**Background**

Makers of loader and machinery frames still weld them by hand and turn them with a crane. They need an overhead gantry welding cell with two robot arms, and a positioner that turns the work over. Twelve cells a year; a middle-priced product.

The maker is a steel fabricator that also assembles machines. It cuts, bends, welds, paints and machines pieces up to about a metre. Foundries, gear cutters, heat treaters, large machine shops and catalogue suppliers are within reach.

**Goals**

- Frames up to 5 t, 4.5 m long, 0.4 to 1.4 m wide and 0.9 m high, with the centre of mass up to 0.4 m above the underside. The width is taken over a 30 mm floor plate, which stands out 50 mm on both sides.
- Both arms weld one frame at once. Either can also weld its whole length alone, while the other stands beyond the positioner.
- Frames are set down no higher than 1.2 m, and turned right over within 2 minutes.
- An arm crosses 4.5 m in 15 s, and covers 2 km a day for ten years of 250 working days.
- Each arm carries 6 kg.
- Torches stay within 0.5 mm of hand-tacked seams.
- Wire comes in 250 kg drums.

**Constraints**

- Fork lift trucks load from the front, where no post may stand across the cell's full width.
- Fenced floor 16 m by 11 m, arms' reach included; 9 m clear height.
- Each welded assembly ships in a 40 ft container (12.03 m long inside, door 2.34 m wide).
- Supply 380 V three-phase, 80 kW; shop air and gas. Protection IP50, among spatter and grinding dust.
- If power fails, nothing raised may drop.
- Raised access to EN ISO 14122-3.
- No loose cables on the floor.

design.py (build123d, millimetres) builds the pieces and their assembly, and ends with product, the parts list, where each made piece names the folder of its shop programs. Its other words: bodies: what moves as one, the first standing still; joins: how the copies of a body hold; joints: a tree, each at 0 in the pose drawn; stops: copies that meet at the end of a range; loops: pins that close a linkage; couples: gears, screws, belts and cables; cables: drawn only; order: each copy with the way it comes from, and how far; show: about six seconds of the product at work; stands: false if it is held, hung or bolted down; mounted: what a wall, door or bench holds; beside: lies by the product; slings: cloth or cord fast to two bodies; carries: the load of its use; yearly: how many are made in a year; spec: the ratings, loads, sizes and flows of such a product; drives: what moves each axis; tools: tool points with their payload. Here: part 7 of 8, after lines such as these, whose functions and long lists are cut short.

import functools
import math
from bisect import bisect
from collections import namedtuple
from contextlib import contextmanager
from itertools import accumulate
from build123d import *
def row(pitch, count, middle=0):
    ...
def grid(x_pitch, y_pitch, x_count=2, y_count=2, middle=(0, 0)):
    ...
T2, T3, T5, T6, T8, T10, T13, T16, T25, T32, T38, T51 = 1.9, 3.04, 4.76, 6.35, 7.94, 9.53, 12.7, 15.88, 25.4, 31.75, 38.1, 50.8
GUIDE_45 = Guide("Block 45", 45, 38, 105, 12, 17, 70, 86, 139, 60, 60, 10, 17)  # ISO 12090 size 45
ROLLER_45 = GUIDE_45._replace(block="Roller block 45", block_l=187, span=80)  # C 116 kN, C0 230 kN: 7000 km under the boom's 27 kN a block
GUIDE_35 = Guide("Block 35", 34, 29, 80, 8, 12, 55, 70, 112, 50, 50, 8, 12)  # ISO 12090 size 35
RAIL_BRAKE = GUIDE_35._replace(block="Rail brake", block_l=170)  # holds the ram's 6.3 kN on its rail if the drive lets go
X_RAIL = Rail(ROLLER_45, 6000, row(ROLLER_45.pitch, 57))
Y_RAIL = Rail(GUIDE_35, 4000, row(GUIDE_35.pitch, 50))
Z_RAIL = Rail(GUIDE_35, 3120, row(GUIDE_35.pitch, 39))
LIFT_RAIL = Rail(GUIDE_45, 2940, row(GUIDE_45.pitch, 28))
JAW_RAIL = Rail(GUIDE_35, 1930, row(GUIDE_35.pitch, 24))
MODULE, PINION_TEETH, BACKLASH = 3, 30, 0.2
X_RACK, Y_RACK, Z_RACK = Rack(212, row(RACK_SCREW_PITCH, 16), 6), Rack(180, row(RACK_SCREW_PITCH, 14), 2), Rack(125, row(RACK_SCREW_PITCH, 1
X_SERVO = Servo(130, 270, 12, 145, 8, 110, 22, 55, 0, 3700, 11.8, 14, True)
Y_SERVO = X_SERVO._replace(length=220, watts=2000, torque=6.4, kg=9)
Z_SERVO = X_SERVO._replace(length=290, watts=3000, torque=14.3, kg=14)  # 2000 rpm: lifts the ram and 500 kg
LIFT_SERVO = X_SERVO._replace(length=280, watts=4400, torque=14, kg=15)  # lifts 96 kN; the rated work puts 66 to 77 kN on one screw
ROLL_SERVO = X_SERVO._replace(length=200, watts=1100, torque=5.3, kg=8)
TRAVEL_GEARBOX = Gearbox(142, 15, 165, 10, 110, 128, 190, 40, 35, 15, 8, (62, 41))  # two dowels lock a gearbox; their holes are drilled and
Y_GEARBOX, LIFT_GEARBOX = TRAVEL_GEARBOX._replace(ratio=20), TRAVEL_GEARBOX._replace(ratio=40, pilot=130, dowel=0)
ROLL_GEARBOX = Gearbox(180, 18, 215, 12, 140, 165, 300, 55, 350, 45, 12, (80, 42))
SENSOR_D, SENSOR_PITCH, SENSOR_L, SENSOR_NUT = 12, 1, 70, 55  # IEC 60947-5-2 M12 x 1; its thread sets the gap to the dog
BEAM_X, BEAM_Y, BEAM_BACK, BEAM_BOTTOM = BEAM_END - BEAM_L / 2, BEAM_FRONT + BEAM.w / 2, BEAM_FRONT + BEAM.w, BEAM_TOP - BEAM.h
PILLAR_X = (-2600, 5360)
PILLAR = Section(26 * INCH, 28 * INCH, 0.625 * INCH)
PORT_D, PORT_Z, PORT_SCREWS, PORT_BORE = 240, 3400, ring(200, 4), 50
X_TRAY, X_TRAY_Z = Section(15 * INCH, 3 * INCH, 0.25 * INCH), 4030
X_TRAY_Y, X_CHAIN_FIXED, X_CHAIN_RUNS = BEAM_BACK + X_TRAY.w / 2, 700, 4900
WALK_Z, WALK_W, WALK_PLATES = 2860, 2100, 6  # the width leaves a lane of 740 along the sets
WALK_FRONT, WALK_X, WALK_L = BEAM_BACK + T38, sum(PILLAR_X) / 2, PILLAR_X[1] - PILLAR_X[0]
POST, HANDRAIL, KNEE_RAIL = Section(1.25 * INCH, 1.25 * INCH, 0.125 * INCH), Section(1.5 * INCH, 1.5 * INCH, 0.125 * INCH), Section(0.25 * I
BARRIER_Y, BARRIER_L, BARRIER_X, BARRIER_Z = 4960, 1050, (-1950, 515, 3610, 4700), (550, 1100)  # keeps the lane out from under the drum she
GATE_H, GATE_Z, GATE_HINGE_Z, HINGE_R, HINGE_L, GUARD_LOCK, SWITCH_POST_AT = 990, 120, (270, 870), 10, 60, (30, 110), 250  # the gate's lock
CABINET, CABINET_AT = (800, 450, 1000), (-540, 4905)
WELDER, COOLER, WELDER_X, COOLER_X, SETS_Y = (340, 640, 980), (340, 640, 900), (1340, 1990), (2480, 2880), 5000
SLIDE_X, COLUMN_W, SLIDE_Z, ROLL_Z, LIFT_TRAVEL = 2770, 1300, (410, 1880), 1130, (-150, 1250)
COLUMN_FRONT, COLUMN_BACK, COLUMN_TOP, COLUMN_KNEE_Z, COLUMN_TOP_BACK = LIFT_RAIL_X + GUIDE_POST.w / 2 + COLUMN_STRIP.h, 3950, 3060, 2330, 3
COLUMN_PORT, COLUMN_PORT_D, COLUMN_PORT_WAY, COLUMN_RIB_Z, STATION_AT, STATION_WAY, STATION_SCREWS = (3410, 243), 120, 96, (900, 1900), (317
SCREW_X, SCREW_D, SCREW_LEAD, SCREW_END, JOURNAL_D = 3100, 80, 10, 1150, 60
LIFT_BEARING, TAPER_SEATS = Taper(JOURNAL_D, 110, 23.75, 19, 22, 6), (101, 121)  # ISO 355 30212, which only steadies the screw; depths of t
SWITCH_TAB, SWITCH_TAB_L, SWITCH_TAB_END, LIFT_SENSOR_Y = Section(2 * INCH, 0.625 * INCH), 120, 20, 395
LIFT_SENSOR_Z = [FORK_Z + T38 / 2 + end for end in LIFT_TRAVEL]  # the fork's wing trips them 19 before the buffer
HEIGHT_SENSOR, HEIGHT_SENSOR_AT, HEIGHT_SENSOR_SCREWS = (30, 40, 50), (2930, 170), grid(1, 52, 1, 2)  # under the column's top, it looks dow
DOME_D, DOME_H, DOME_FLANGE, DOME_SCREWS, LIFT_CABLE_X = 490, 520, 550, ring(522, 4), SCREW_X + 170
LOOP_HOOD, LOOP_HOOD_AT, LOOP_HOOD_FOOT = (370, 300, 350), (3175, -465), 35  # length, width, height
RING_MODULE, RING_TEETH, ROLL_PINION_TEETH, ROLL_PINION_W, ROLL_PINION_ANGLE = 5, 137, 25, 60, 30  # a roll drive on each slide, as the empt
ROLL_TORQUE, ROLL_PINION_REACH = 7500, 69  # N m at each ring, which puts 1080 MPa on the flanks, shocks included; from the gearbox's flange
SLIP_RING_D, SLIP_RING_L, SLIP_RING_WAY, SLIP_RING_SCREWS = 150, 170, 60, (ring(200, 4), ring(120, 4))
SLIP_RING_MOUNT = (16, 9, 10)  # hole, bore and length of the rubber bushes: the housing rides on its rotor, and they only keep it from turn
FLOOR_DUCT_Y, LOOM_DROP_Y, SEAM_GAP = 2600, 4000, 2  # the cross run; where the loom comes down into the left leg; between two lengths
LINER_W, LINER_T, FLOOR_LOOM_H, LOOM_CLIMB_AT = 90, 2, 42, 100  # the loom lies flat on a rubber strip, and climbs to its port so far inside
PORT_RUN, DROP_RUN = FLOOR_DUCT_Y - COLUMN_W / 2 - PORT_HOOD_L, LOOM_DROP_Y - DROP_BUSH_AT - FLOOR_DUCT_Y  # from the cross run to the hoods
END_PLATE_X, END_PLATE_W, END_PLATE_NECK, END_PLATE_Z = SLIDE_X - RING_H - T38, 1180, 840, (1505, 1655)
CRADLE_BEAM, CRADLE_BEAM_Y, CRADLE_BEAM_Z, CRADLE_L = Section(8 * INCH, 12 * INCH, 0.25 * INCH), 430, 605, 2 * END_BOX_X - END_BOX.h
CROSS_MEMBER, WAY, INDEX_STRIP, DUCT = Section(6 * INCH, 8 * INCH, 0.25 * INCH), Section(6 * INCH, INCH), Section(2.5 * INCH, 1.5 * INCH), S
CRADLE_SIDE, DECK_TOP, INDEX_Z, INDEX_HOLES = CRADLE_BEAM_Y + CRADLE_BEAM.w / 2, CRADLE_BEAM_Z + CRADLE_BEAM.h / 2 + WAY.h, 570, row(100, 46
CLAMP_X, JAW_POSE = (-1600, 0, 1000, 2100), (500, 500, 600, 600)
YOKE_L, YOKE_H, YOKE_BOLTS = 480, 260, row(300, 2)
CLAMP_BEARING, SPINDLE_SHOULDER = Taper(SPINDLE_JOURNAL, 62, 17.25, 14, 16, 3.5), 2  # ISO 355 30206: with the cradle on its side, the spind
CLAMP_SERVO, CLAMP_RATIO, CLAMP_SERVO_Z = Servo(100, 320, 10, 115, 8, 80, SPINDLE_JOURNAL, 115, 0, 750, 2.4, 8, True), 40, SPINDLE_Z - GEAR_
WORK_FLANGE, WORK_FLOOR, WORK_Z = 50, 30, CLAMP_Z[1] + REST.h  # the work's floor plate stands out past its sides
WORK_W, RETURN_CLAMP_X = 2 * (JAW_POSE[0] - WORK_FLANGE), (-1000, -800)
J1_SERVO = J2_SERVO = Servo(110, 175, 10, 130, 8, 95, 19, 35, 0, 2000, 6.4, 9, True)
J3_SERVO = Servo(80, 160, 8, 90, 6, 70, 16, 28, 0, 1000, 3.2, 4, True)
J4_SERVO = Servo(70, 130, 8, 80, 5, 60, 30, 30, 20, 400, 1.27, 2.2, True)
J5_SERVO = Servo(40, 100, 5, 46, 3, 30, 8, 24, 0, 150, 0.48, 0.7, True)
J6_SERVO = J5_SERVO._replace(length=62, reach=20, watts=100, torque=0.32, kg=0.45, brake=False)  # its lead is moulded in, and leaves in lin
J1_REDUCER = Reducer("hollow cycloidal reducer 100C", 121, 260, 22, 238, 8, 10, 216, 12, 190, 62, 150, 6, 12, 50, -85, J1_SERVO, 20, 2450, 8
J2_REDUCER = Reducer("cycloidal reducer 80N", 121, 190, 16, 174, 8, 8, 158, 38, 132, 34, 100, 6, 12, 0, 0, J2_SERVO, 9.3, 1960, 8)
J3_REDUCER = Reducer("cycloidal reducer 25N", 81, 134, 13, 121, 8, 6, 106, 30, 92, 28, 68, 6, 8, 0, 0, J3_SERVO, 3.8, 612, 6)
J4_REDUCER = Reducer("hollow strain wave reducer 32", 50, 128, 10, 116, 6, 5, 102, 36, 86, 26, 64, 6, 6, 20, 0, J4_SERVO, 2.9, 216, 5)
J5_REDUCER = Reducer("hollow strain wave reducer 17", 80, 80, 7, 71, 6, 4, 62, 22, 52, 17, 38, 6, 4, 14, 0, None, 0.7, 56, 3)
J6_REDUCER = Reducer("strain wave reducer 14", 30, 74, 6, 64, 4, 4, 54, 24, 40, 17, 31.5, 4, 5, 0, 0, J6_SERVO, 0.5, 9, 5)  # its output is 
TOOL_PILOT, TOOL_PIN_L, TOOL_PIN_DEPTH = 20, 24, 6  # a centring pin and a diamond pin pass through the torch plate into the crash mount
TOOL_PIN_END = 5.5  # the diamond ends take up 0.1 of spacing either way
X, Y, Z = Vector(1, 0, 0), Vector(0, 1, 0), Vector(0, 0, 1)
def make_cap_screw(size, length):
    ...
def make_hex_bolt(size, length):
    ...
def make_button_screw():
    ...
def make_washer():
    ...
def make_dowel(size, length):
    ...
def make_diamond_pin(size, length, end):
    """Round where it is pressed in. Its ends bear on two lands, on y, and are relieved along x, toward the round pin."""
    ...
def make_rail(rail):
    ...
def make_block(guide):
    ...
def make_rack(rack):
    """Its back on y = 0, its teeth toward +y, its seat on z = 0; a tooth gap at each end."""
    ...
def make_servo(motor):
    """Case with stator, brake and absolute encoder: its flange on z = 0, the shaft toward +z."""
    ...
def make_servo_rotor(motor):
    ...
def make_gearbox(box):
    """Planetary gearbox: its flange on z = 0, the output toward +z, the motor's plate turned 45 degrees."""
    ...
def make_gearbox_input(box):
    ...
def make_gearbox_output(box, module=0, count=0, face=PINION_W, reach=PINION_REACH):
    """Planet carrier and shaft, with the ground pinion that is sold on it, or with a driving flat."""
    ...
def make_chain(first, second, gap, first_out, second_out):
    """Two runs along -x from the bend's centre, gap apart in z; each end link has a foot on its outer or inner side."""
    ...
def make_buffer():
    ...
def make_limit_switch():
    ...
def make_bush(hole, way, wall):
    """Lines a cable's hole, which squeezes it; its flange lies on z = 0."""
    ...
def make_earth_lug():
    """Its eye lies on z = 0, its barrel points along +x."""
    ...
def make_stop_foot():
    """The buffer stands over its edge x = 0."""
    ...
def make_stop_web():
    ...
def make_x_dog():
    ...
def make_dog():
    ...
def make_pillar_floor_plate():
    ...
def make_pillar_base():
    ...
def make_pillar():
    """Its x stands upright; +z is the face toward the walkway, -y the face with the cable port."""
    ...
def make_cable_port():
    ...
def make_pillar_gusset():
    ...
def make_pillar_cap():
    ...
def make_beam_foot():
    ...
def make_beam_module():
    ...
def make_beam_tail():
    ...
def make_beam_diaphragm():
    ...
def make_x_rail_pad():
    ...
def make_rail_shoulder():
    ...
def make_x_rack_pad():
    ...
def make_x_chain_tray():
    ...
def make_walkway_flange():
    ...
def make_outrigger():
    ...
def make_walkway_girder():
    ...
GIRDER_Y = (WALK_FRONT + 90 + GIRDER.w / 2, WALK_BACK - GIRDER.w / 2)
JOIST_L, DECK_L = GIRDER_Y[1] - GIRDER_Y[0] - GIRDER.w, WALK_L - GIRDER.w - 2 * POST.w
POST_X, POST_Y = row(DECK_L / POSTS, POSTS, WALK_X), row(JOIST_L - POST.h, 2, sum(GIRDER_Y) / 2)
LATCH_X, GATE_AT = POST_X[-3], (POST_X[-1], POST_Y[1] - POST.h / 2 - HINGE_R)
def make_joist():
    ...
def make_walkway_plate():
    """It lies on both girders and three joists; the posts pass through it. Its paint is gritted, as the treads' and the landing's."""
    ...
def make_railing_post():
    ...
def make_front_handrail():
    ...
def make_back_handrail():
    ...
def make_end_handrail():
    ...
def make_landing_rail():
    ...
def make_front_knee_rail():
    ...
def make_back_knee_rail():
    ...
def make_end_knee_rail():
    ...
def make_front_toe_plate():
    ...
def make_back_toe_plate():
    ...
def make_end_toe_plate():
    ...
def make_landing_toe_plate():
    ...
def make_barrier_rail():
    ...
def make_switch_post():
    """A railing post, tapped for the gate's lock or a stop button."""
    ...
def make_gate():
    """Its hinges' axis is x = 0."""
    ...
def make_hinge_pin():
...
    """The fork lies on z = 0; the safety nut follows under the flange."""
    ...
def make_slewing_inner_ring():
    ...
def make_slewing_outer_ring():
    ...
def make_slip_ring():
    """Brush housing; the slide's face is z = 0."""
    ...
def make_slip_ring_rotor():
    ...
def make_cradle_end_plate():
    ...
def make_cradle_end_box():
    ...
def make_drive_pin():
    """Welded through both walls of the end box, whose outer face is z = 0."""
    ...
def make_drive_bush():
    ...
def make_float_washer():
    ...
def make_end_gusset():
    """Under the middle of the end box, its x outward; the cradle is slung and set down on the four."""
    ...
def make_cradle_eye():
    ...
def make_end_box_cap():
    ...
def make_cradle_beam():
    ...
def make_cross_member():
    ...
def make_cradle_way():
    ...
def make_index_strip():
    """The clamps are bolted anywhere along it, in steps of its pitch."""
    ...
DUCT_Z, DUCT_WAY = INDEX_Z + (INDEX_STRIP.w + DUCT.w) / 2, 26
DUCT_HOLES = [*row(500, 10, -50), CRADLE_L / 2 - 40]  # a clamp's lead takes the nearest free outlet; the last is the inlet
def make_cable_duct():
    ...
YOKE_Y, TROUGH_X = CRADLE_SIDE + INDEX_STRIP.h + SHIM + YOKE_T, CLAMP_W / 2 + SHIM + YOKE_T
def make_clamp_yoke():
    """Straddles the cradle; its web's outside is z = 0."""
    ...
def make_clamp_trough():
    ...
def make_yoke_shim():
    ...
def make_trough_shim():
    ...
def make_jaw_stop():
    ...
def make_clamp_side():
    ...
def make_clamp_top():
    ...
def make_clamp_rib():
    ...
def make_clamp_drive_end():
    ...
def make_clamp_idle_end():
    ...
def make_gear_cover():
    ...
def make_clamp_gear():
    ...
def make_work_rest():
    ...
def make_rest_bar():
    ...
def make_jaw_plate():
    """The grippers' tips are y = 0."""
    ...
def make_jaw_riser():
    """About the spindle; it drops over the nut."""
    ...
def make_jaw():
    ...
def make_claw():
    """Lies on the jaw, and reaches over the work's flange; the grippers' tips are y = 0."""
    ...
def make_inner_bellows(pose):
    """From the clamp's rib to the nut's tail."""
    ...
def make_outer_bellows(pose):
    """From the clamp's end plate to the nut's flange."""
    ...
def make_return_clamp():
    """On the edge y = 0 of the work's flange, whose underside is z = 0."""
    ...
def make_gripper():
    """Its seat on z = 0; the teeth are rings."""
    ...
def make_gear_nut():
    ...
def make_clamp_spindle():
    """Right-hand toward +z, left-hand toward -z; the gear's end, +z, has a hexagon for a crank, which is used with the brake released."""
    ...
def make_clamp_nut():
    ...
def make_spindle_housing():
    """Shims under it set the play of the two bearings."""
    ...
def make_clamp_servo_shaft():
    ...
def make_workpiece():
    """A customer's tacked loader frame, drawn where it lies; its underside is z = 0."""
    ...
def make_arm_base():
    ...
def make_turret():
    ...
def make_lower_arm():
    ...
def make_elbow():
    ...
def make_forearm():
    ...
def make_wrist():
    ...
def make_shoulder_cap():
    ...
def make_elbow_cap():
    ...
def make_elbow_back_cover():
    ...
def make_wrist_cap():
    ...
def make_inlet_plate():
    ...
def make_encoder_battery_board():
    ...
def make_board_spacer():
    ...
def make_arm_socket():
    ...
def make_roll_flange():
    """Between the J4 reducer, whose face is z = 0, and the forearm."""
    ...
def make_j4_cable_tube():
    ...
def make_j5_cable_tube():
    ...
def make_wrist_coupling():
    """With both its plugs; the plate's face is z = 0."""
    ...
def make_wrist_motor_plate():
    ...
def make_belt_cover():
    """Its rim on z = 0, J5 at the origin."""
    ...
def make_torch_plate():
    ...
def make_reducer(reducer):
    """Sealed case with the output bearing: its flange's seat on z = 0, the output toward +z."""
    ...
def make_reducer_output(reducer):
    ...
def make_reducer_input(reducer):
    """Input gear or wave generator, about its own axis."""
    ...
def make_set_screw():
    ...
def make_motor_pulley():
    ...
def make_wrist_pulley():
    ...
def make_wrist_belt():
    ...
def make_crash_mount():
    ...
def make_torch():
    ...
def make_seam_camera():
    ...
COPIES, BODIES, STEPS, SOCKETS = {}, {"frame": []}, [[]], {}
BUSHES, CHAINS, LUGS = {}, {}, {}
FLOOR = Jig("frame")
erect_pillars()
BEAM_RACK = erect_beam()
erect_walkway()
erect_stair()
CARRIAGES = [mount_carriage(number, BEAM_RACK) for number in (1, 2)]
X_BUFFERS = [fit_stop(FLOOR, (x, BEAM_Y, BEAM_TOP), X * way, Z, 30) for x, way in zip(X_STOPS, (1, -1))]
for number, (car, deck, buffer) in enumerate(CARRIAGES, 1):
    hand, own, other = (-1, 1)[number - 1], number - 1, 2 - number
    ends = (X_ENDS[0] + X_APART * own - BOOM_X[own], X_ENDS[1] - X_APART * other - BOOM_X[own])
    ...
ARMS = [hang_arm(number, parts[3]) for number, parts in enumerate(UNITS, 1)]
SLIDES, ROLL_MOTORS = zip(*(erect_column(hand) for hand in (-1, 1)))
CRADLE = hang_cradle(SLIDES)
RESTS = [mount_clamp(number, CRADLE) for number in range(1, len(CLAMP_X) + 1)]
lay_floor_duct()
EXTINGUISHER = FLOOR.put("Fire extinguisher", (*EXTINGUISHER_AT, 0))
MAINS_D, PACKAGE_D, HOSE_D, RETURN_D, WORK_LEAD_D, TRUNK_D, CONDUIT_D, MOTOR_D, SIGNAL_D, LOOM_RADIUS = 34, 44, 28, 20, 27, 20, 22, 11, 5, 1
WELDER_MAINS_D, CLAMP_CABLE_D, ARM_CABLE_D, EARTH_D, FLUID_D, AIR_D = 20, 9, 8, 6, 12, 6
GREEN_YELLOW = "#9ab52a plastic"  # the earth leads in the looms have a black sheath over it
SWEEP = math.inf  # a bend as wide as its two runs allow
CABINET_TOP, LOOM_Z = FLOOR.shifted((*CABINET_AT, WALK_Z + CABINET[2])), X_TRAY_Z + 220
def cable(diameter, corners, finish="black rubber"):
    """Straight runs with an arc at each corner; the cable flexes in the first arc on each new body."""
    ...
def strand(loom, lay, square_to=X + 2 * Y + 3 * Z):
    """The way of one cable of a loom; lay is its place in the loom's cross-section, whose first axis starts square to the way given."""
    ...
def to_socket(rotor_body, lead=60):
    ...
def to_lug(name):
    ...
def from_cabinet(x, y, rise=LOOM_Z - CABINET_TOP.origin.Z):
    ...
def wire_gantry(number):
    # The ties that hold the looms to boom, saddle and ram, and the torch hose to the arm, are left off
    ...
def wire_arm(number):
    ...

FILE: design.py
def wire_positioner():
    """The loom leaves the cabinet along the chain tray, hangs in a spare coil, and runs through the floor duct to the columns."""
    back, r = X_TRAY_Y + X_TRAY.w / 2 + 40, 110
    coil = [(x, back - 70 * k, z) for k, (x, z) in enumerate(((-3720, 3950), (-3780, 2900), (-3400, 2900), (-3380, 3950), (-3640, 3950), (-3640, 3000)))]
    (port_x, port_z), level, climb = COLUMN_PORT, T3 + LINER_T + FLOOR_LOOM_H / 2, FLOOR_DUCT_Y - PORT_RUN - LOOM_CLIMB_AT
    drop = FLOOR.via(*((-port_x, LOOM_DROP_Y, z) for z in (2800, level)), radius=r)
    to_drop = FLOOR.via((CABINET_AT[0] - 500, back, X_TRAY_Z), (-3300, back, X_TRAY_Z), radius=r) + FLOOR.via(*coil, radius=SWEEP) + drop
    laid = lambda loom, lay: strand(to_drop, lay)[:-1] + strand(loom, lay, -X)[1:]  # it turns on its way down, so that it lies flat in the trays
    lays = iter(grid(12, 12, 3, 4))
    outlets = iter(row(40, 12, -100))
    for hand, slide, label, axis in zip((-1, 1), SLIDES, ("left", "right"), ("left lift", "lift")):
        site, cross_run = FLOOR.shifted(hand=hand), [(x, FLOOR_DUCT_Y, level) for x in (-port_x, port_x)] * (hand > 0)
        to_column = drop + site.via(*cross_run, (port_x, climb, level), (port_x, climb + level - port_z, port_z), (port_x, 300, port_z), (port_x + 80, 300, 1500), radius=r)
        to_top = to_column + site.via((port_x + 30, 200, COLUMN_KNEE_Z), radius=r)
        top = COLUMN_TOP + (180 if hand > 0 else -120)
        hanger = site.via(*((LOOP_HOOD_AT[0] + x, LOOP_HOOD_AT[1], z) for x, z in ((60, 2650), (60, top), (-60, top), (-60, 2650))), radius=r)
        to_slide = to_top + hanger + site.via((port_x + 30, -330, COLUMN_KNEE_Z), (port_x + 30, -330, SLIDE_Z[0]), radius=r) + slide.via((SCREW_X + 50, -360, SLIDE_Z[0]), (SCREW_X + 50, -360, ROLL_Z - 150), radius=r)
        ring_back = lambda z: slide.via(*((SLIDE_X + SLIP_RING_L + x, -55, ROLL_Z + z) for x in (100, 0)))
        loads = [(MOTOR_D, to_top, site.via((port_x + 20, 100, COLUMN_TOP - 300), (LIFT_CABLE_X, 0, COLUMN_TOP - 180), (LIFT_CABLE_X, 0, COLUMN_TOP + 350)) + to_socket(f"{axis} rotor")),
                 (MOTOR_D, to_slide, slide.via((SCREW_X + 150, -330, ROLL_Z - 20)) + to_socket(f"{label} roll rotor")), (EARTH_D, to_column[:-1], to_lug(f"{label} column"))]
        loads += [(SIGNAL_D, to_column[:-1], site.via(*((x, LIFT_SENSOR_Y, z) for x in (port_x - 60, COLUMN_FRONT + SWITCH_TAB.h + SENSOR_L - SENSOR_NUT)))) for z in LIFT_SENSOR_Z]
        if hand > 0:
            loads += [(MOTOR_D, to_slide, ring_back(30))]
        else:
            loads += [(SIGNAL_D, to_column, site.via(*((STATION_AT[0] + x, y, STATION_AT[1]) for x, y in ((150, -200), (0, -450), (0, -COLUMN_W / 2)))))]
        for diameter, loom, end in loads:
            cable(diameter, from_cabinet(next(outlets), -150, 170) + laid(loom, next(lays)) + end)
        (x, y), z = HEIGHT_SENSOR_AT, COLUMN_TOP - T51 - HEIGHT_SENSOR[2] / 2  # the height sensor's cable lies in a gap between the others
        cable(SIGNAL_D, from_cabinet(180 + 20 * hand, -150, 170) + laid(to_top, (6, 6 * hand - 6)) + site.via((x + 410, y * hand, z), (x + HEIGHT_SENSOR[0] / 2, y * hand, z)))
        for across in row(RETURN_D + 2, 2):
            welder = FLOOR.via(*((WELDER_X[hand > 0] + 2 * across, SETS_Y - 250, z) for z in (WALK_Z + WELDER[2], X_TRAY_Z + 30 * hand + across)))
            cable(RETURN_D, welder + laid(to_slide, (across, 33 * hand)) + ring_back(across - 19))
        end, clamp_x, edge = CRADLE.shifted(hand=hand), RETURN_CLAMP_X[hand > 0], WORK_W / 2 + WORK_FLANGE
        behind = end.via((END_PLATE_X + T38, 0, ROLL_Z - 11), (END_PLATE_X - 120, 0, ROLL_Z - 11), (END_PLATE_X - 120, YOKE_Y + 60, 900), (CRADLE_L / 2 - 100, YOKE_Y + 60, 720))
        cable(WORK_LEAD_D, behind + CRADLE.via((clamp_x + 150 * hand, YOKE_Y + 60, 720), *((clamp_x, edge + y, WORK_Z + WORK_FLOOR / 2) for y in (220, 65))))
    duct_y = -CRADLE_SIDE - DUCT.h / 2 + 4
    to_duct = CRADLE.via((END_PLATE_X + T38, 0, ROLL_Z + 14), (END_PLATE_X - 80, 0, ROLL_Z + 14), (END_PLATE_X - 80, duct_y - 130, 830), (DUCT_HOLES[-1], duct_y - 130, DUCT_Z), radius=60)
    to_duct += CRADLE.via((DUCT_HOLES[-1], duct_y, DUCT_Z), (DUCT_HOLES[-1] - 100, duct_y, DUCT_Z), radius=3 * CLAMP_CABLE_D + 1)
    for number, (clamp_x, lay) in enumerate(zip(CLAMP_X, grid(CLAMP_CABLE_D, CLAMP_CABLE_D)), 1):
        x = max(outlet for outlet in DUCT_HOLES if outlet < clamp_x - YOKE_L / 2 - DUCT_WAY)
        out = CRADLE.via((x, duct_y, DUCT_Z), (x, duct_y - 110, DUCT_Z), radius=3 * CLAMP_CABLE_D + 1)
        cable(CLAMP_CABLE_D, strand(to_duct, lay) + out + to_socket(f"clamp {number} motor", 120))


def wire_supply():
    """The mains rise inside the right pillar, the gas behind it; all lie behind the sets, clear of the lane."""
    level, face, back = WALK_Z + WELDER_MAINS_D, PILLAR_X[1] - PILLAR.w / 2, SETS_Y - WELDER[1] / 2
    inlet, mains_lane = CABINET_AT[0] + 50, back - 220
    cable(MAINS_D, FLOOR.via((PILLAR_X[1], BEAM_Y, 0), (PILLAR_X[1], BEAM_Y, PORT_Z), (face - 200, BEAM_Y, PORT_Z), (face - 400, GIRDER_Y[0] - 200, level + 160), (face - 420, mains_lane + 100, level + 160), (face - 800, mains_lane, level), (inlet, mains_lane, level), (inlet, back, WALK_Z + 100)))
    for k, (x, diameter) in enumerate(zip(WELDER_X + COOLER_X, (WELDER_MAINS_D, WELDER_MAINS_D, MOTOR_D, MOTOR_D))):
        start, lane = CABINET_AT[0] + 300 - 50 * k, back - 110 - 25 * k
        cable(diameter, FLOOR.via((start, back, WALK_Z + 100), (start, lane, level), (x, lane, level), (x, back, WALK_Z + 100)))
    for k, (welder, cooler) in enumerate(zip(WELDER_X, COOLER_X)):
        for z, finish in ((400 + 120 * k, "blue rubber"), (440 + 120 * k, "red rubber")):  # cooling water out and back
            cable(FLUID_D, FLOOR.via((cooler, back, WALK_Z + z), (cooler, back - 80, WALK_Z + z), (welder, back - 80, WALK_Z + z), (welder, back, WALK_Z + z)), finish)
        x, lane = PILLAR_X[1] - 200 - 20 * k, back - 190 + 20 * k
        riser = FLOOR.via((x, back, 0), (x, back, 150), (x, WALK_FRONT + 30, 500), (x, WALK_FRONT + 30, level + 150))
        cable(FLUID_D, riser + FLOOR.via((x - 250, lane, level + 150), (x - 450, lane, level + 30), (welder + 100, lane, level + 30), (welder + 100, back, WALK_Z + 200)))
    x, lane, port = PILLAR_X[1] - 240, back - 150, CABINET_AT[0] - 100  # shop air for the rail brakes
    cable(AIR_D, FLOOR.via((x, back, 0), (x, back, 150), (x, WALK_FRONT + 30, 500), (x, WALK_FRONT + 30, level + 150), (x - 250, lane, level + 150), (x - 450, lane, level + 45), (port, lane, level + 45), (port, back, WALK_Z + 200)), "blue plastic")
    end_x, rear_y, floor = WALK_X + DECK_L / 2 - 15, POST_Y[1] - POST.h / 2 - 15, WALK_Z + SIGNAL_D
    station, lock = SOCKETS["walkway station"], SOCKETS["guard lock"]
    for k, way in enumerate((FLOOR.via((station.origin.X + 40, back - 60, floor), (station.origin.X + 40, BARRIER_Y + 45, floor)) + station.via((-25, -150, 25), (-25, -34, 25)),
                             FLOOR.via((end_x, back - 70, floor), (end_x, rear_y, floor), (LATCH_X, rear_y, floor)) + lock.via((0, -GUARD_LOCK[1] / 2, HINGE_R)))):
        start = CABINET_AT[0] - 200 - 30 * k
        cable(SIGNAL_D, FLOOR.via((start, back, WALK_Z + 100), (start, back - 60 - 10 * k, WALK_Z + 100), (start + 150, back - 60 - 10 * k, floor)) + way)
    cable(EARTH_D, from_cabinet(0, 0) + FLOOR.via((CABINET_AT[0], X_TRAY_Y, LOOM_Z)) + to_lug("beam"), GREEN_YELLOW)
    cable(EARTH_D, FLOOR.via((CABINET_AT[0] - 350, back, WALK_Z + 100), (CABINET_AT[0] - 350, back - 80, WALK_Z + 100), (CABINET_AT[0] - 620, back - 150, level + 120), (CABINET_AT[0] - 640, GIRDER_Y[0], level + 120)) + to_lug("walkway"), GREEN_YELLOW)


for number in (1, 2):
    wire_gantry(number)
    wire_arm(number)
wire_positioner()
wire_supply()


# ================================================================ at work: root pass, lift and roll into the gutter, cover pass
def gantry_at(x, y, z):
    return {f"{axis}{number}": value for axis, pair in zip("xyz", (x, y, z)) for number, value in enumerate(pair, 1)}


def posture(left, right):
    return {f"{side} j{number}": angle for side, angles in (("left", left), ("right", right)) for number, angle in enumerate(angles, 1)}


SHOW = [
    {"move": gantry_at((-225, -1175), (-1610, -545), (260, 235)) | posture((15, 10, -15, 0, 15, 20), (-25, 10, -5, 0, 5, -20)), "seconds": 1.5},
    {"move": gantry_at((), (), (-40, -65)), "seconds": 0.5},
    {"move": gantry_at((375, -1545), (), ()), "seconds": 1.2, "steady": True},
    {"move": gantry_at((0, -1430), (-1780, -930), (405, 360)) | posture((0, 20, -30, 15, 15, -20), (-18, 20, -20, -15, 5, 20)), "seconds": 1},
    {"move": {"lift": 450, "roll": 25, "clamp 3": -300, "clamp 4": -300}, "seconds": 1.2},
    {"move": gantry_at((), (), (255, 210)), "seconds": 0.4},
    {"move": gantry_at((-600, -1060), (), ()), "seconds": 1.2, "steady": True},
]
CELL_KG = 32000
WORK_KG = 5000

if __name__ == "__main__":
    assembly = Compound(children=[
        *[at * make_pillar_floor_plate() for at in COPIES["Pillar floor plate"]],  # Pillar floor plate
        *[at * make_pillar_base() for at in COPIES["Pillar base"]],  # Pillar base
        *[at * make_pillar() for at in COPIES["Pillar"]],  # Pillar
        *[at * make_pillar_gusset() for at in COPIES["Pillar gusset"]],  # Pillar gusset
        *[at * make_pillar_cap() for at in COPIES["Pillar cap"]],  # Pillar cap
        *[at * make_cable_port() for at in COPIES["Cable port"]],  # Cable port
        *[at * make_bush(*BUSHES["Cable bush 50"]) for at in COPIES["Cable bush 50"]],  # Cable bush 50
        *[at * make_beam_tail() for at in COPIES["Beam tail"]],  # Beam tail
        *[at * make_beam_diaphragm() for at in COPIES["Beam diaphragm"]],  # Beam diaphragm
        *[at * make_beam_module() for at in COPIES["Beam module"]],  # Beam module
        *[at * make_beam_foot() for at in COPIES["Beam foot"]],  # Beam foot
        *[at * make_x_rail_pad() for at in COPIES["X rail pad"]],  # X rail pad
        *[at * make_rail_shoulder() for at in COPIES["Rail shoulder"]],  # Rail shoulder
        *[at * make_x_dog() for at in COPIES["X dog"]],  # X dog
        *[at * make_x_rack_pad() for at in COPIES["X rack pad"]],  # X rack pad
        *[at * make_x_chain_tray() for at in COPIES["X chain tray"]],  # X chain tray
        *[at * make_rail(X_RAIL) for at in COPIES["X rail"]],  # X rail
        *[at * make_earth_lug() for at in COPIES["Earth lug"]],  # Earth lug
        *[at * make_rack(X_RACK) for at in COPIES["X rack"]],  # X rack
        *[at * make_outrigger() for at in COPIES["Outrigger"]],  # Outrigger
        *[at * make_walkway_flange() for at in COPIES["Walkway flange"]],  # Walkway flange
        *[at * make_walkway_girder() for at in COPIES["Walkway girder"]],  # Walkway girder
        *[at * make_landing_pad() for at in COPIES["Landing pad"]],  # Landing pad
        *[at * make_joist() for at in COPIES["Joist"]],  # Joist
        *[at * make_walkway_plate() for at in COPIES["Walkway plate"]],  # Walkway plate
        *[at * make_railing_post() for at in COPIES["Railing post"]],  # Railing post
        *[at * make_front_handrail() for at in COPIES["Front handrail"]],  # Front handrail
        *[at * make_front_knee_rail() for at in COPIES["Front knee rail"]],  # Front knee rail
        *[at * make_front_toe_plate() for at in COPIES["Front toe plate"]],  # Front toe plate
        *[at * make_back_handrail() for at in COPIES["Back handrail"]],  # Back handrail

        *[at * make_back_knee_rail() for at in COPIES["Back knee rail"]],  # Back knee rail
        *[at * make_back_toe_plate() for at in COPIES["Back toe plate"]],  # Back toe plate
        *[at * make_switch_post() for at in COPIES["Switch post"]],  # Switch post
        *[at * make_end_handrail() for at in COPIES["End handrail"]],  # End handrail
        *[at * make_end_knee_rail() for at in COPIES["End knee rail"]],  # End knee rail
        *[at * make_end_toe_plate() for at in COPIES["End toe plate"]],  # End toe plate
        *[at * make_barrier_rail() for at in COPIES["Barrier rail"]],  # Barrier rail
        *[at * make_hinge_pin() for at in COPIES["Hinge pin"]],  # Hinge pin
        *[at * make_hinge_socket() for at in COPIES["Hinge socket"]],  # Hinge socket
        *[at * make_gate() for at in COPIES["Gate"]],  # Gate
        *[at * make_washer() for at in COPIES["Washer M16"]],  # Washer M16
        *[at * make_guard_lock() for at in COPIES["Guard lock"]],  # Guard lock
        *[at * make_stop_station() for at in COPIES["Stop station"]],  # Stop station
        *[at * make_stop_button() for at in COPIES["Stop button"]],  # Stop button
        *[at * make_cabinet(CABINET) for at in COPIES["Control cabinet"]],  # Control cabinet
        *[at * make_cabinet(WELDER) for at in COPIES["Welder"]],  # Welder
        *[at * make_cabinet(COOLER) for at in COPIES["Cooler"]],  # Cooler
        *[at * make_landing() for at in COPIES["Landing"]],  # Landing
        *[at * make_landing_back() for at in COPIES["Landing back"]],  # Landing back
        *[at * make_landing_bracket() for at in COPIES["Landing bracket"]],  # Landing bracket
        *[at * make_landing_toe_plate() for at in COPIES["Landing toe plate"]],  # Landing toe plate
        *[at * make_landing_rail() for at in COPIES["Landing rail"]],  # Landing rail
        *[at * make_stringer() for at in COPIES["Stringer"]],  # Stringer
        *[at * make_stair_foot() for at in COPIES["Stair foot"]],  # Stair foot
        *[at * make_tread() for at in COPIES["Tread"]],  # Tread
        *[at * make_stair_rail() for at in COPIES["Stair rail"]],  # Stair rail
        *[at * make_block(ROLLER_45) for at in COPIES["Roller block 45"]],  # Roller block 45
        *[at * make_carriage_deck() for at in COPIES["Carriage deck"]],  # Carriage deck
        *[at * make_carriage_apron() for at in COPIES["Carriage apron"]],  # Carriage apron
        *[at * make_block_shoulder() for at in COPIES["Block shoulder"]],  # Block shoulder
        *[at * make_buffer_strut() for at in COPIES["Buffer strut"]],  # Buffer strut
        *[at * make_strut_tab() for at in COPIES["Strut tab"]],  # Strut tab
        *[at * make_gearbox_output(TRAVEL_GEARBOX, MODULE, PINION_TEETH) for at in COPIES["Travel gearbox output"]],  # Travel gearbox output
        *[at * make_gearbox_input(TRAVEL_GEARBOX) for at in COPIES["Travel gearbox input"]],  # Travel gearbox input
        *[at * make_gearbox(TRAVEL_GEARBOX) for at in COPIES["Travel gearbox"]],  # Travel gearbox
        *[at * make_servo(X_SERVO) for at in COPIES["X servo"]],  # X servo
        *[at * make_servo_rotor(X_SERVO) for at in COPIES["X servo rotor"]],  # X servo rotor
        *[at * make_limit_switch() for at in COPIES["Limit switch"]],  # Limit switch
        *[at * make_buffer() for at in COPIES["Buffer"]],  # Buffer
        *[at * make_grease_pump() for at in COPIES["Grease pump"]],  # Grease pump
        *[at * make_stand_foot() for at in COPIES["Stand foot"]],  # Stand foot
        *[at * make_stand_post() for at in COPIES["Stand post"]],  # Stand post
        *[at * make_stand_brace() for at in COPIES["Stand brace"]],  # Stand brace
        *[at * make_drum_ring() for at in COPIES["Drum ring"]],  # Drum ring
        *[at * make_wire_drum() for at in COPIES["Wire drum"]],  # Wire drum
        *[at * make_drum_hood() for at in COPIES["Drum hood"]],  # Drum hood
        *[at * make_stop_foot() for at in COPIES["Stop foot"]],  # Stop foot
        *[at * make_stop_web() for at in COPIES["Stop web"]],  # Stop web
        *[at * make_boom_flange() for at in COPIES["Boom flange"]],  # Boom flange
        *[at * make_boom_web() for at in COPIES["Boom web"]],  # Boom web
        *[at * make_boom_diaphragm() for at in COPIES["Boom diaphragm"]],  # Boom diaphragm
        *[at * make_boom_lug() for at in COPIES["Boom lug"]],  # Boom lug
        *[at * make_boom_collar() for at in COPIES["Boom collar"]],  # Boom collar
        *[at * make_y_rail_pad() for at in COPIES["Y rail pad"]],  # Y rail pad
        *[at * make_y_rack_pad() for at in COPIES["Y rack pad"]],  # Y rack pad
        *[at * make_y_stop_post() for at in COPIES["Y stop post"]],  # Y stop post
        *[at * make_y_stop_cap() for at in COPIES["Y stop cap"]],  # Y stop cap
        *[at * make_dog() for at in COPIES["Dog"]],  # Dog
        *[at * make_tray_arm() for at in COPIES["Tray arm"]],  # Tray arm
        *[at * make_rail(Y_RAIL) for at in COPIES["Y rail"]],  # Y rail
        *[at * make_rack(Y_RACK) for at in COPIES["Y rack"]],  # Y rack
        *[at * make_y_chain_tray() for at in COPIES["Y chain tray"]],  # Y chain tray
        *[at * make_block(GUIDE_35) for at in COPIES["Block 35"]],  # Block 35
        *[at * make_saddle() for at in COPIES["Saddle"]],  # Saddle
        *[at * make_chain_bracket_left() for at in COPIES["Chain bracket left"]],  # Chain bracket left
        *[at * make_striker() for at in COPIES["Striker"]],  # Striker
        *[at * make_bush(*BUSHES["Cable bush 70"]) for at in COPIES["Cable bush 70"]],  # Cable bush 70
        *[at * make_bush(*BUSHES["Cable bush 110"]) for at in COPIES["Cable bush 110"]],  # Cable bush 110
        *[at * make_chain_upright() for at in COPIES["Chain upright"]],  # Chain upright
        *[at * make_block(RAIL_BRAKE) for at in COPIES["Rail brake"]],  # Rail brake
        *[at * make_gearbox_output(Y_GEARBOX, MODULE, PINION_TEETH) for at in COPIES["Y gearbox output"]],  # Y gearbox output
        *[at * make_gearbox_input(Y_GEARBOX) for at in COPIES["Y gearbox input"]],  # Y gearbox input
        *[at * make_gearbox(Y_GEARBOX) for at in COPIES["Y gearbox"]],  # Y gearbox
        *[at * make_servo(Y_SERVO) for at in COPIES["Y servo"]],  # Y servo
        *[at * make_servo_rotor(Y_SERVO) for at in COPIES["Y servo rotor"]],  # Y servo rotor
        *[at * make_ram_foot() for at in COPIES["Ram foot"]],  # Ram foot
        *[at * make_ram_guide_side() for at in COPIES["Ram guide side"]],  # Ram guide side
        *[at * make_ram_side() for at in COPIES["Ram side"]],  # Ram side
        *[at * make_ram_diaphragm() for at in COPIES["Ram diaphragm"]],  # Ram diaphragm
        *[at * make_ram_face() for at in COPIES["Ram face"]],  # Ram face
        *[at * make_bush(*BUSHES["Cable bush 190"]) for at in COPIES["Cable bush 190"]],  # Cable bush 190
        *[at * make_chain_ear() for at in COPIES["Chain ear"]],  # Chain ear
        *[at * make_z_rail_pad() for at in COPIES["Z rail pad"]],  # Z rail pad
        *[at * make_z_rack_pad() for at in COPIES["Z rack pad"]],  # Z rack pad
        *[at * make_rail(Z_RAIL) for at in COPIES["Z rail"]],  # Z rail
        *[at * make_rack(Z_RACK) for at in COPIES["Z rack"]],  # Z rack
        *[at * make_servo(Z_SERVO) for at in COPIES["Z servo"]],  # Z servo
        *[at * make_servo_rotor(Z_SERVO) for at in COPIES["Z servo rotor"]],  # Z servo rotor
        *[at * make_feeder_arm() for at in COPIES["Feeder arm"]],  # Feeder arm
        *[at * make_feeder() for at in COPIES["Wire feeder"]],  # Wire feeder
        *[at * make_feeder_cover() for at in COPIES["Feeder cover"]],  # Feeder cover
        *[at * make_chain(*CHAINS["X chain 1"]) for at in COPIES["X chain 1"]],  # X chain 1
        *[at * make_chain(*CHAINS["Y chain 1"]) for at in COPIES["Y chain 1"]],  # Y chain 1
        *[at * make_chain(*CHAINS["Z chain 1"]) for at in COPIES["Z chain 1"]],  # Z chain 1
        *[at * make_chain_bracket_right() for at in COPIES["Chain bracket right"]],  # Chain bracket right
        *[at * make_chain(*CHAINS["X chain 2"]) for at in COPIES["X chain 2"]],  # X chain 2
        *[at * make_chain(*CHAINS["Y chain 2"]) for at in COPIES["Y chain 2"]],  # Y chain 2
        *[at * make_chain(*CHAINS["Z chain 2"]) for at in COPIES["Z chain 2"]],  # Z chain 2
        *[at * make_turret() for at in COPIES["Turret"]],  # Turret
        *[at * make_reducer(J1_REDUCER) for at in COPIES["J1 reducer"]],  # J1 reducer
        *[at * make_reducer_output(J1_REDUCER) for at in COPIES["J1 reducer output"]],  # J1 reducer output
        *[at * make_reducer_input(J1_REDUCER) for at in COPIES["J1 reducer input"]],  # J1 reducer input
        *[at * make_servo(J1_SERVO) for at in COPIES["J1 servo"]],  # J1 servo
        *[at * make_servo_rotor(J1_SERVO) for at in COPIES["J1 servo rotor"]],  # J1 servo rotor
        *[at * make_arm_base() for at in COPIES["Arm base"]],  # Arm base
        *[at * make_inlet_plate() for at in COPIES["Inlet plate"]],  # Inlet plate
        *[at * make_bush(*BUSHES["Cable bush 18"]) for at in COPIES["Cable bush 18"]],  # Cable bush 18
        *[at * make_board_spacer() for at in COPIES["Board spacer"]],  # Board spacer
        *[at * make_encoder_battery_board() for at in COPIES["Encoder battery board"]],  # Encoder battery board
        *[at * make_arm_socket() for at in COPIES["Arm socket"]],  # Arm socket
        *[at * make_reducer(J2_REDUCER) for at in COPIES["J2 reducer"]],  # J2 reducer
        *[at * make_reducer_output(J2_REDUCER) for at in COPIES["J2 reducer output"]],  # J2 reducer output
        *[at * make_reducer_input(J2_REDUCER) for at in COPIES["J2 reducer input"]],  # J2 reducer input
        *[at * make_servo(J2_SERVO) for at in COPIES["J2 servo"]],  # J2 servo
        *[at * make_servo_rotor(J2_SERVO) for at in COPIES["J2 servo rotor"]],  # J2 servo rotor
        *[at * make_lower_arm() for at in COPIES["Lower arm"]],  # Lower arm
        *[at * make_elbow() for at in COPIES["Elbow"]],  # Elbow
        *[at * make_reducer(J3_REDUCER) for at in COPIES["J3 reducer"]],  # J3 reducer
        *[at * make_reducer_output(J3_REDUCER) for at in COPIES["J3 reducer output"]],  # J3 reducer output
        *[at * make_reducer_input(J3_REDUCER) for at in COPIES["J3 reducer input"]],  # J3 reducer input
        *[at * make_servo(J3_SERVO) for at in COPIES["J3 servo"]],  # J3 servo
        *[at * make_servo_rotor(J3_SERVO) for at in COPIES["J3 servo rotor"]],  # J3 servo rotor
        *[at * make_reducer(J4_REDUCER) for at in COPIES["J4 reducer"]],  # J4 reducer
        *[at * make_reducer_output(J4_REDUCER) for at in COPIES["J4 reducer output"]],  # J4 reducer output
        *[at * make_reducer_input(J4_REDUCER) for at in COPIES["J4 reducer input"]],  # J4 reducer input
        *[at * make_servo(J4_SERVO) for at in COPIES["J4 servo"]],  # J4 servo
        *[at * make_servo_rotor(J4_SERVO) for at in COPIES["J4 servo rotor"]],  # J4 servo rotor
        *[at * make_elbow_back_cover() for at in COPIES["Elbow back cover"]],  # Elbow back cover
        *[at * make_bush(*BUSHES["Cable bush 30"]) for at in COPIES["Cable bush 30"]],  # Cable bush 30
        *[at * make_roll_flange() for at in COPIES["Roll flange"]],  # Roll flange
        *[at * make_j4_cable_tube() for at in COPIES["J4 cable tube"]],  # J4 cable tube
        *[at * make_forearm() for at in COPIES["Forearm"]],  # Forearm
        *[at * make_reducer(J5_REDUCER) for at in COPIES["J5 reducer"]],  # J5 reducer
        *[at * make_reducer_output(J5_REDUCER) for at in COPIES["J5 reducer output"]],  # J5 reducer output
        *[at * make_reducer_input(J5_REDUCER) for at in COPIES["J5 reducer input"]],  # J5 reducer input
        *[at * make_wrist_motor_plate() for at in COPIES["Wrist motor plate"]],  # Wrist motor plate
        *[at * make_wrist_coupling() for at in COPIES["Wrist coupling"]],  # Wrist coupling
        *[at * make_servo(J5_SERVO) for at in COPIES["J5 servo"]],  # J5 servo
        *[at * make_servo_rotor(J5_SERVO) for at in COPIES["J5 servo rotor"]],  # J5 servo rotor
        *[at * make_motor_pulley() for at in COPIES["Motor pulley"]],  # Motor pulley
        *[at * make_set_screw() for at in COPIES["Set screw"]],  # Set screw
        *[at * make_wrist_pulley() for at in COPIES["Wrist pulley"]],  # Wrist pulley
        *[at * make_wrist_belt() for at in COPIES["Wrist belt"]],  # Wrist belt
        *[at * make_wrist() for at in COPIES["Wrist"]],  # Wrist
        *[at * make_j5_cable_tube() for at in COPIES["J5 cable tube"]],  # J5 cable tube
        *[at * make_reducer(J6_REDUCER) for at in COPIES["J6 reducer"]],  # J6 reducer
        *[at * make_reducer_output(J6_REDUCER) for at in COPIES["J6 reducer output"]],  # J6 reducer output
        *[at * make_reducer_input(J6_REDUCER) for at in COPIES["J6 reducer input"]],  # J6 reducer input
        *[at * make_servo(J6_SERVO) for at in COPIES["J6 servo"]],  # J6 servo
        *[at * make_servo_rotor(J6_SERVO) for at in COPIES["J6 servo rotor"]],  # J6 servo rotor
        *[at * make_wrist_cap() for at in COPIES["Wrist cap"]],  # Wrist cap
        *[at * make_belt_cover() for at in COPIES["Belt cover"]],  # Belt cover
        *[at * make_torch_plate() for at in COPIES["Torch plate"]],  # Torch plate
        *[at * make_seam_camera() for at in COPIES["Seam camera"]],  # Seam camera
        *[at * make_crash_mount() for at in COPIES["Crash mount"]],  # Crash mount
        *[at * make_torch() for at in COPIES["Torch"]],  # Torch
        *[at * make_shoulder_cap() for at in COPIES["Shoulder cap"]],  # Shoulder cap
        *[at * make_elbow_cap() for at in COPIES["Elbow cap"]],  # Elbow cap
        *[at * make_arm_adapter() for at in COPIES["Arm adapter"]],  # Arm adapter
        *[at * make_column_floor_plate() for at in COPIES["Column floor plate"]],  # Column floor plate
        *[at * make_anchor_lug() for at in COPIES["Anchor lug"]],  # Anchor lug
        *[at * make_column_foot() for at in COPIES["Column foot"]],  # Column foot
        *[at * make_column_station_side() for at in COPIES["Column station side"]],  # Column station side
        *[at * make_column_side() for at in COPIES["Column side"]],  # Column side
        *[at * make_column_back() for at in COPIES["Column back"]],  # Column back
        *[at * make_column_rib() for at in COPIES["Column rib"]],  # Column rib
        *[at * make_column_shoulder() for at in COPIES["Column shoulder"]],  # Column shoulder
        *[at * make_column_strip() for at in COPIES["Column strip"]],  # Column strip
        *[at * make_guide_post() for at in COPIES["Guide post"]],  # Guide post
        *[at * make_switch_tab() for at in COPIES["Switch tab"]],  # Switch tab
        *[at * make_column_top() for at in COPIES["Column top"]],  # Column top
        *[at * make_bellows_bar() for at in COPIES["Bellows bar"]],  # Bellows bar
        *[at * make_bush(*BUSHES["Cable bush 120"]) for at in COPIES["Cable bush 120"]],  # Cable bush 120
        *[at * make_bush(*BUSHES["Cable bush 14"]) for at in COPIES["Cable bush 14"]],  # Cable bush 14
        *[at * make_eye_bolt() for at in COPIES["Eye bolt"]],  # Eye bolt
        *[at * make_height_sensor() for at in COPIES["Height sensor"]],  # Height sensor
        *[at * make_rail(LIFT_RAIL) for at in COPIES["Lift rail"]],  # Lift rail
        *[at * make_block(GUIDE_45) for at in COPIES["Block 45"]],  # Block 45
        *[at * make_thrust_housing() for at in COPIES["Thrust housing"]],  # Thrust housing
        *[at * make_thrust_cup() for at in COPIES["Thrust cup"]],  # Thrust cup
        *[at * make_thrust_cone() for at in COPIES["Thrust cone"]],  # Thrust cone
        *[at * make_taper_cup(LIFT_BEARING) for at in COPIES["Taper cup"]],  # Taper cup
        *[at * make_taper_cone(LIFT_BEARING) for at in COPIES["Taper cone"]],  # Taper cone
        *[at * make_shaft_seal() for at in COPIES["Shaft seal"]],  # Shaft seal
        *[at * make_lift_screw() for at in COPIES["Lift screw"]],  # Lift screw
        *[at * make_lift_nut() for at in COPIES["Lift nut"]],  # Lift nut
        *[at * make_lock_nut() for at in COPIES["Lock nut"]],  # Lock nut
        *[at * make_lubricator() for at in COPIES["Lubricator"]],  # Lubricator
        *[at * make_gearbox_output(LIFT_GEARBOX) for at in COPIES["Lift gearbox output"]],  # Lift gearbox output
        *[at * make_gearbox_input(LIFT_GEARBOX) for at in COPIES["Lift gearbox input"]],  # Lift gearbox input
        *[at * make_gearbox(LIFT_GEARBOX) for at in COPIES["Lift gearbox"]],  # Lift gearbox
        *[at * make_servo(LIFT_SERVO) for at in COPIES["Lift servo"]],  # Lift servo
        *[at * make_servo_rotor(LIFT_SERVO) for at in COPIES["Lift servo rotor"]],  # Lift servo rotor
        *[at * make_slide_cheek() for at in COPIES["Slide cheek"]],  # Slide cheek
        *[at * make_lift_slide() for at in COPIES["Lift slide"]],  # Lift slide
        *[at * make_nut_fork() for at in COPIES["Nut fork"]],  # Nut fork
        *[at * make_fork_gusset() for at in COPIES["Fork gusset"]],  # Fork gusset
        *[at * make_pinion_guard() for at in COPIES["Pinion guard"]],  # Pinion guard
        *[at * make_slewing_inner_ring() for at in COPIES["Slewing inner ring"]],  # Slewing inner ring
        *[at * make_slewing_outer_ring() for at in COPIES["Slewing outer ring"]],  # Slewing outer ring
        *[at * make_slip_ring() for at in COPIES["Slip ring"]],  # Slip ring
        *[at * make_slip_ring_rotor() for at in COPIES["Slip ring rotor"]],  # Slip ring rotor
        *[at * make_bush(*SLIP_RING_MOUNT) for at in COPIES["Rubber mount"]],  # Rubber mount
        *[at * make_gearbox_output(ROLL_GEARBOX, RING_MODULE, ROLL_PINION_TEETH, ROLL_PINION_W, ROLL_PINION_REACH) for at in COPIES["Roll gearbox output"]],  # Roll gearbox output
        *[at * make_gearbox_input(ROLL_GEARBOX) for at in COPIES["Roll gearbox input"]],  # Roll gearbox input
        *[at * make_gearbox(ROLL_GEARBOX) for at in COPIES["Roll gearbox"]],  # Roll gearbox
        *[at * make_servo(ROLL_SERVO) for at in COPIES["Roll servo"]],  # Roll servo
        *[at * make_servo_rotor(ROLL_SERVO) for at in COPIES["Roll servo rotor"]],  # Roll servo rotor
        *[at * make_housing_flange() for at in COPIES["Housing flange"]],  # Housing flange
        *[at * make_drive_housing() for at in COPIES["Drive housing"]],  # Drive housing
        *[at * make_housing_lid() for at in COPIES["Housing lid"]],  # Housing lid
        *[at * make_column_roof() for at in COPIES["Column roof"]],  # Column roof
        *[at * make_lower_bellows() for at in COPIES["Lower bellows"]],  # Lower bellows
        *[at * make_upper_bellows() for at in COPIES["Upper bellows"]],  # Upper bellows
        *[at * make_column_door() for at in COPIES["Column door"]],  # Column door
        *[at * make_door_handle() for at in COPIES["Door handle"]],  # Door handle
        *[at * make_blanking_plate() for at in COPIES["Blanking plate"]],  # Blanking plate
        *[at * make_loop_hood() for at in COPIES["Loop hood"]],  # Loop hood
        *[at * make_loop_hood_end() for at in COPIES["Loop hood end"]],  # Loop hood end
        *[at * make_cradle_beam() for at in COPIES["Cradle beam"]],  # Cradle beam
        *[at * make_cradle_way() for at in COPIES["Cradle way"]],  # Cradle way
        *[at * make_cradle_eye() for at in COPIES["Cradle eye"]],  # Cradle eye
        *[at * make_index_strip() for at in COPIES["Index strip"]],  # Index strip
        *[at * make_cross_member() for at in COPIES["Cross member"]],  # Cross member
        *[at * make_cable_duct() for at in COPIES["Cable duct"]],  # Cable duct
        *[at * make_bush(*BUSHES["Cable bush 26"]) for at in COPIES["Cable bush 26"]],  # Cable bush 26
        *[at * make_cradle_end_box() for at in COPIES["Cradle end box"]],  # Cradle end box
        *[at * make_drive_pin() for at in COPIES["Drive pin"]],  # Drive pin
        *[at * make_end_box_cap() for at in COPIES["End box cap"]],  # End box cap
        *[at * make_end_gusset() for at in COPIES["End gusset"]],  # End gusset
        *[at * make_float_washer() for at in COPIES["Float washer"]],  # Float washer
        *[at * make_cradle_end_plate() for at in COPIES["Cradle end plate"]],  # Cradle end plate
        *[at * make_drive_bush() for at in COPIES["Drive bush"]],  # Drive bush
        *[at * make_bush(*BUSHES["Cable bush 60"]) for at in COPIES["Cable bush 60"]],  # Cable bush 60
        *[at * make_clamp_rib() for at in COPIES["Clamp rib"]],  # Clamp rib
        *[at * make_clamp_side() for at in COPIES["Clamp side"]],  # Clamp side
        *[at * make_clamp_drive_end() for at in COPIES["Clamp drive end"]],  # Clamp drive end
        *[at * make_jaw_stop() for at in COPIES["Jaw stop"]],  # Jaw stop
        *[at * make_clamp_idle_end() for at in COPIES["Clamp idle end"]],  # Clamp idle end
        *[at * make_clamp_top() for at in COPIES["Clamp top"]],  # Clamp top
        *[at * make_clamp_spindle() for at in COPIES["Clamp spindle"]],  # Clamp spindle
        *[at * make_clamp_nut() for at in COPIES["Clamp nut"]],  # Clamp nut
        *[at * make_spindle_housing() for at in COPIES["Spindle housing"]],  # Spindle housing
        *[at * make_taper_cup(CLAMP_BEARING) for at in COPIES["Clamp bearing cup"]],  # Clamp bearing cup
        *[at * make_taper_cone(CLAMP_BEARING) for at in COPIES["Clamp bearing cone"]],  # Clamp bearing cone
        *[at * make_servo(CLAMP_SERVO) for at in COPIES["Clamp servo"]],  # Clamp servo
        *[at * make_clamp_servo_shaft() for at in COPIES["Clamp servo shaft"]],  # Clamp servo shaft
        *[at * make_clamp_gear() for at in COPIES["Clamp gear"]],  # Clamp gear
        *[at * make_gear_nut() for at in COPIES["Gear nut"]],  # Gear nut
        *[at * make_rail(JAW_RAIL) for at in COPIES["Jaw rail"]],  # Jaw rail
        *[at * make_work_rest() for at in COPIES["Work rest"]],  # Work rest
        *[at * make_rest_bar() for at in COPIES["Rest bar"]],  # Rest bar
        *[at * make_jaw_plate() for at in COPIES["Jaw plate"]],  # Jaw plate
        *[at * make_jaw_riser() for at in COPIES["Jaw riser"]],  # Jaw riser
        *[at * make_outer_bellows(JAW_POSE[0]) for at in COPIES["Outer bellows 1000"]],  # Outer bellows 1000
        *[at * make_inner_bellows(JAW_POSE[0]) for at in COPIES["Inner bellows 1000"]],  # Inner bellows 1000
        *[at * make_jaw() for at in COPIES["Jaw"]],  # Jaw
        *[at * make_gripper() for at in COPIES["Gripper"]],  # Gripper
        *[at * make_gear_cover() for at in COPIES["Gear cover"]],  # Gear cover
        *[at * make_clamp_yoke() for at in COPIES["Clamp yoke"]],  # Clamp yoke
        *[at * make_clamp_trough() for at in COPIES["Clamp trough"]],  # Clamp trough
        *[at * make_trough_shim() for at in COPIES["Trough shim"]],  # Trough shim
        *[at * make_yoke_shim() for at in COPIES["Yoke shim"]],  # Yoke shim
        *[at * make_outer_bellows(JAW_POSE[2]) for at in COPIES["Outer bellows 1200"]],  # Outer bellows 1200
        *[at * make_inner_bellows(JAW_POSE[2]) for at in COPIES["Inner bellows 1200"]],  # Inner bellows 1200
        *[at * make_port_ledge() for at in COPIES["Port ledge"]],  # Port ledge
        *[at * make_floor_tray() for at in COPIES["Floor tray"]],  # Floor tray
        *[at * make_duct_lug() for at in COPIES["Duct lug"]],  # Duct lug
        *[at * make_tray_liner() for at in COPIES["Tray liner"]],  # Tray liner
        *[at * make_port_hood_roof() for at in COPIES["Port hood roof"]],  # Port hood roof
        *[at * make_port_hood_cheek() for at in COPIES["Port hood cheek"]],  # Port hood cheek
        *[at * make_floor_tee_cover() for at in COPIES["Floor tee cover"]],  # Floor tee cover
        *[at * make_floor_corner_cover() for at in COPIES["Floor corner cover"]],  # Floor corner cover

        *[at * make_floor_branch_cover() for at in COPIES["Floor branch cover"]],  # Floor branch cover
        *[at * make_floor_cover() for at in COPIES["Floor cover"]],  # Floor cover
        *[at * make_drop_hood_roof() for at in COPIES["Drop hood roof"]],  # Drop hood roof
        *[at * make_drop_hood_cheek() for at in COPIES["Drop hood cheek"]],  # Drop hood cheek
        *[at * make_workpiece() for at in COPIES["Workpiece"]],  # Workpiece
        *[at * make_claw() for at in COPIES["Claw"]],  # Claw
        *[at * make_return_clamp() for at in COPIES["Return clamp"]],  # Return clamp
        *[at * make_fire_extinguisher() for at in COPIES["Fire extinguisher"]],  # Fire extinguisher
        *[at * make_cap_screw(3, 8) for at in COPIES["Screw M3x8"]],  # Screw M3x8
        *[at * make_cap_screw(3, 10) for at in COPIES["Screw M3x10"]],  # Screw M3x10
        *[at * make_cap_screw(3, 16) for at in COPIES["Screw M3x16"]],  # Screw M3x16
        *[at * make_cap_screw(4, 10) for at in COPIES["Screw M4x10"]],  # Screw M4x10
        *[at * make_cap_screw(4, 12) for at in COPIES["Screw M4x12"]],  # Screw M4x12
        *[at * make_cap_screw(4, 16) for at in COPIES["Screw M4x16"]],  # Screw M4x16
        *[at * make_cap_screw(4, 20) for at in COPIES["Screw M4x20"]],  # Screw M4x20
        *[at * make_cap_screw(5, 10) for at in COPIES["Screw M5x10"]],  # Screw M5x10
        *[at * make_cap_screw(5, 12) for at in COPIES["Screw M5x12"]],  # Screw M5x12
        *[at * make_cap_screw(5, 16) for at in COPIES["Screw M5x16"]],  # Screw M5x16
        *[at * make_cap_screw(5, 20) for at in COPIES["Screw M5x20"]],  # Screw M5x20
        *[at * make_cap_screw(6, 8) for at in COPIES["Screw M6x8"]],  # Screw M6x8
        *[at * make_cap_screw(6, 10) for at in COPIES["Screw M6x10"]],  # Screw M6x10
        *[at * make_cap_screw(6, 12) for at in COPIES["Screw M6x12"]],  # Screw M6x12
        *[at * make_cap_screw(6, 16) for at in COPIES["Screw M6x16"]],  # Screw M6x16
        *[at * make_cap_screw(6, 25) for at in COPIES["Screw M6x25"]],  # Screw M6x25
        *[at * make_cap_screw(6, 30) for at in COPIES["Screw M6x30"]],  # Screw M6x30
        *[at * make_cap_screw(8, 20) for at in COPIES["Screw M8x20"]],  # Screw M8x20
        *[at * make_cap_screw(8, 25) for at in COPIES["Screw M8x25"]],  # Screw M8x25
        *[at * make_cap_screw(8, 30) for at in COPIES["Screw M8x30"]],  # Screw M8x30
        *[at * make_cap_screw(8, 35) for at in COPIES["Screw M8x35"]],  # Screw M8x35
        *[at * make_cap_screw(8, 40) for at in COPIES["Screw M8x40"]],  # Screw M8x40
        *[at * make_cap_screw(8, 50) for at in COPIES["Screw M8x50"]],  # Screw M8x50
        *[at * make_cap_screw(10, 25) for at in COPIES["Screw M10x25"]],  # Screw M10x25
        *[at * make_cap_screw(10, 40) for at in COPIES["Screw M10x40"]],  # Screw M10x40
        *[at * make_cap_screw(10, 45) for at in COPIES["Screw M10x45"]],  # Screw M10x45
        *[at * make_cap_screw(10, 55) for at in COPIES["Screw M10x55"]],  # Screw M10x55
        *[at * make_cap_screw(12, 30) for at in COPIES["Screw M12x30"]],  # Screw M12x30
        *[at * make_cap_screw(12, 35) for at in COPIES["Screw M12x35"]],  # Screw M12x35
        *[at * make_cap_screw(12, 40) for at in COPIES["Screw M12x40"]],  # Screw M12x40
        *[at * make_cap_screw(12, 45) for at in COPIES["Screw M12x45"]],  # Screw M12x45
        *[at * make_cap_screw(12, 60) for at in COPIES["Screw M12x60"]],  # Screw M12x60
        *[at * make_cap_screw(16, 50) for at in COPIES["Screw M16x50"]],  # Screw M16x50
        *[at * make_cap_screw(16, 100) for at in COPIES["Screw M16x100"]],  # Screw M16x100
        *[at * make_cap_screw(16, 110) for at in COPIES["Screw M16x110"]],  # Screw M16x110
        *[at * make_cap_screw(20, 55) for at in COPIES["Screw M20x55"]],  # Screw M20x55
        *[at * make_cap_screw(20, 70) for at in COPIES["Screw M20x70"]],  # Screw M20x70
        *[at * make_button_screw() for at in COPIES["Button head screw"]],  # Button head screw
        *[at * make_hex_bolt(16, 35) for at in COPIES["Bolt M16x35"]],  # Bolt M16x35
        *[at * make_hex_bolt(16, 40) for at in COPIES["Bolt M16x40"]],  # Bolt M16x40
        *[at * make_hex_bolt(16, 45) for at in COPIES["Bolt M16x45"]],  # Bolt M16x45
        *[at * make_hex_bolt(16, 55) for at in COPIES["Bolt M16x55"]],  # Bolt M16x55
        *[at * make_hex_bolt(16, 65) for at in COPIES["Bolt M16x65"]],  # Bolt M16x65
        *[at * make_hex_bolt(20, 50) for at in COPIES["Bolt M20x50"]],  # Bolt M20x50
        *[at * make_hex_bolt(24, 65) for at in COPIES["Bolt M24x65"]],  # Bolt M24x65
        *[at * make_dowel(3, 8) for at in COPIES["Dowel 3x8"]],  # Dowel 3x8
        *[at * make_dowel(5, 14) for at in COPIES["Dowel 5x14"]],  # Dowel 5x14
        *[at * make_dowel(6, 18) for at in COPIES["Dowel 6x18"]],  # Dowel 6x18
        *[at * make_dowel(8, 24) for at in COPIES["Dowel 8x24"]],  # Dowel 8x24
        *[at * make_dowel(8, 40) for at in COPIES["Dowel 8x40"]],  # Dowel 8x40
        *[at * make_dowel(8, 45) for at in COPIES["Dowel 8x45"]],  # Dowel 8x45
        *[at * make_dowel(10, 80) for at in COPIES["Dowel 10x80"]],  # Dowel 10x80
        *[at * make_dowel(12, 40) for at in COPIES["Dowel 12x40"]],  # Dowel 12x40
        *[at * make_dowel(16, 50) for at in COPIES["Dowel 16x50"]],  # Dowel 16x50
        *[at * make_dowel(20, 24) for at in COPIES["Dowel 20x24"]],  # Dowel 20x24
        *[at * make_diamond_pin(J6_REDUCER.dowel, TOOL_PIN_L, TOOL_PIN_END) for at in COPIES["Diamond pin 5x24"]],  # Diamond pin 5x24
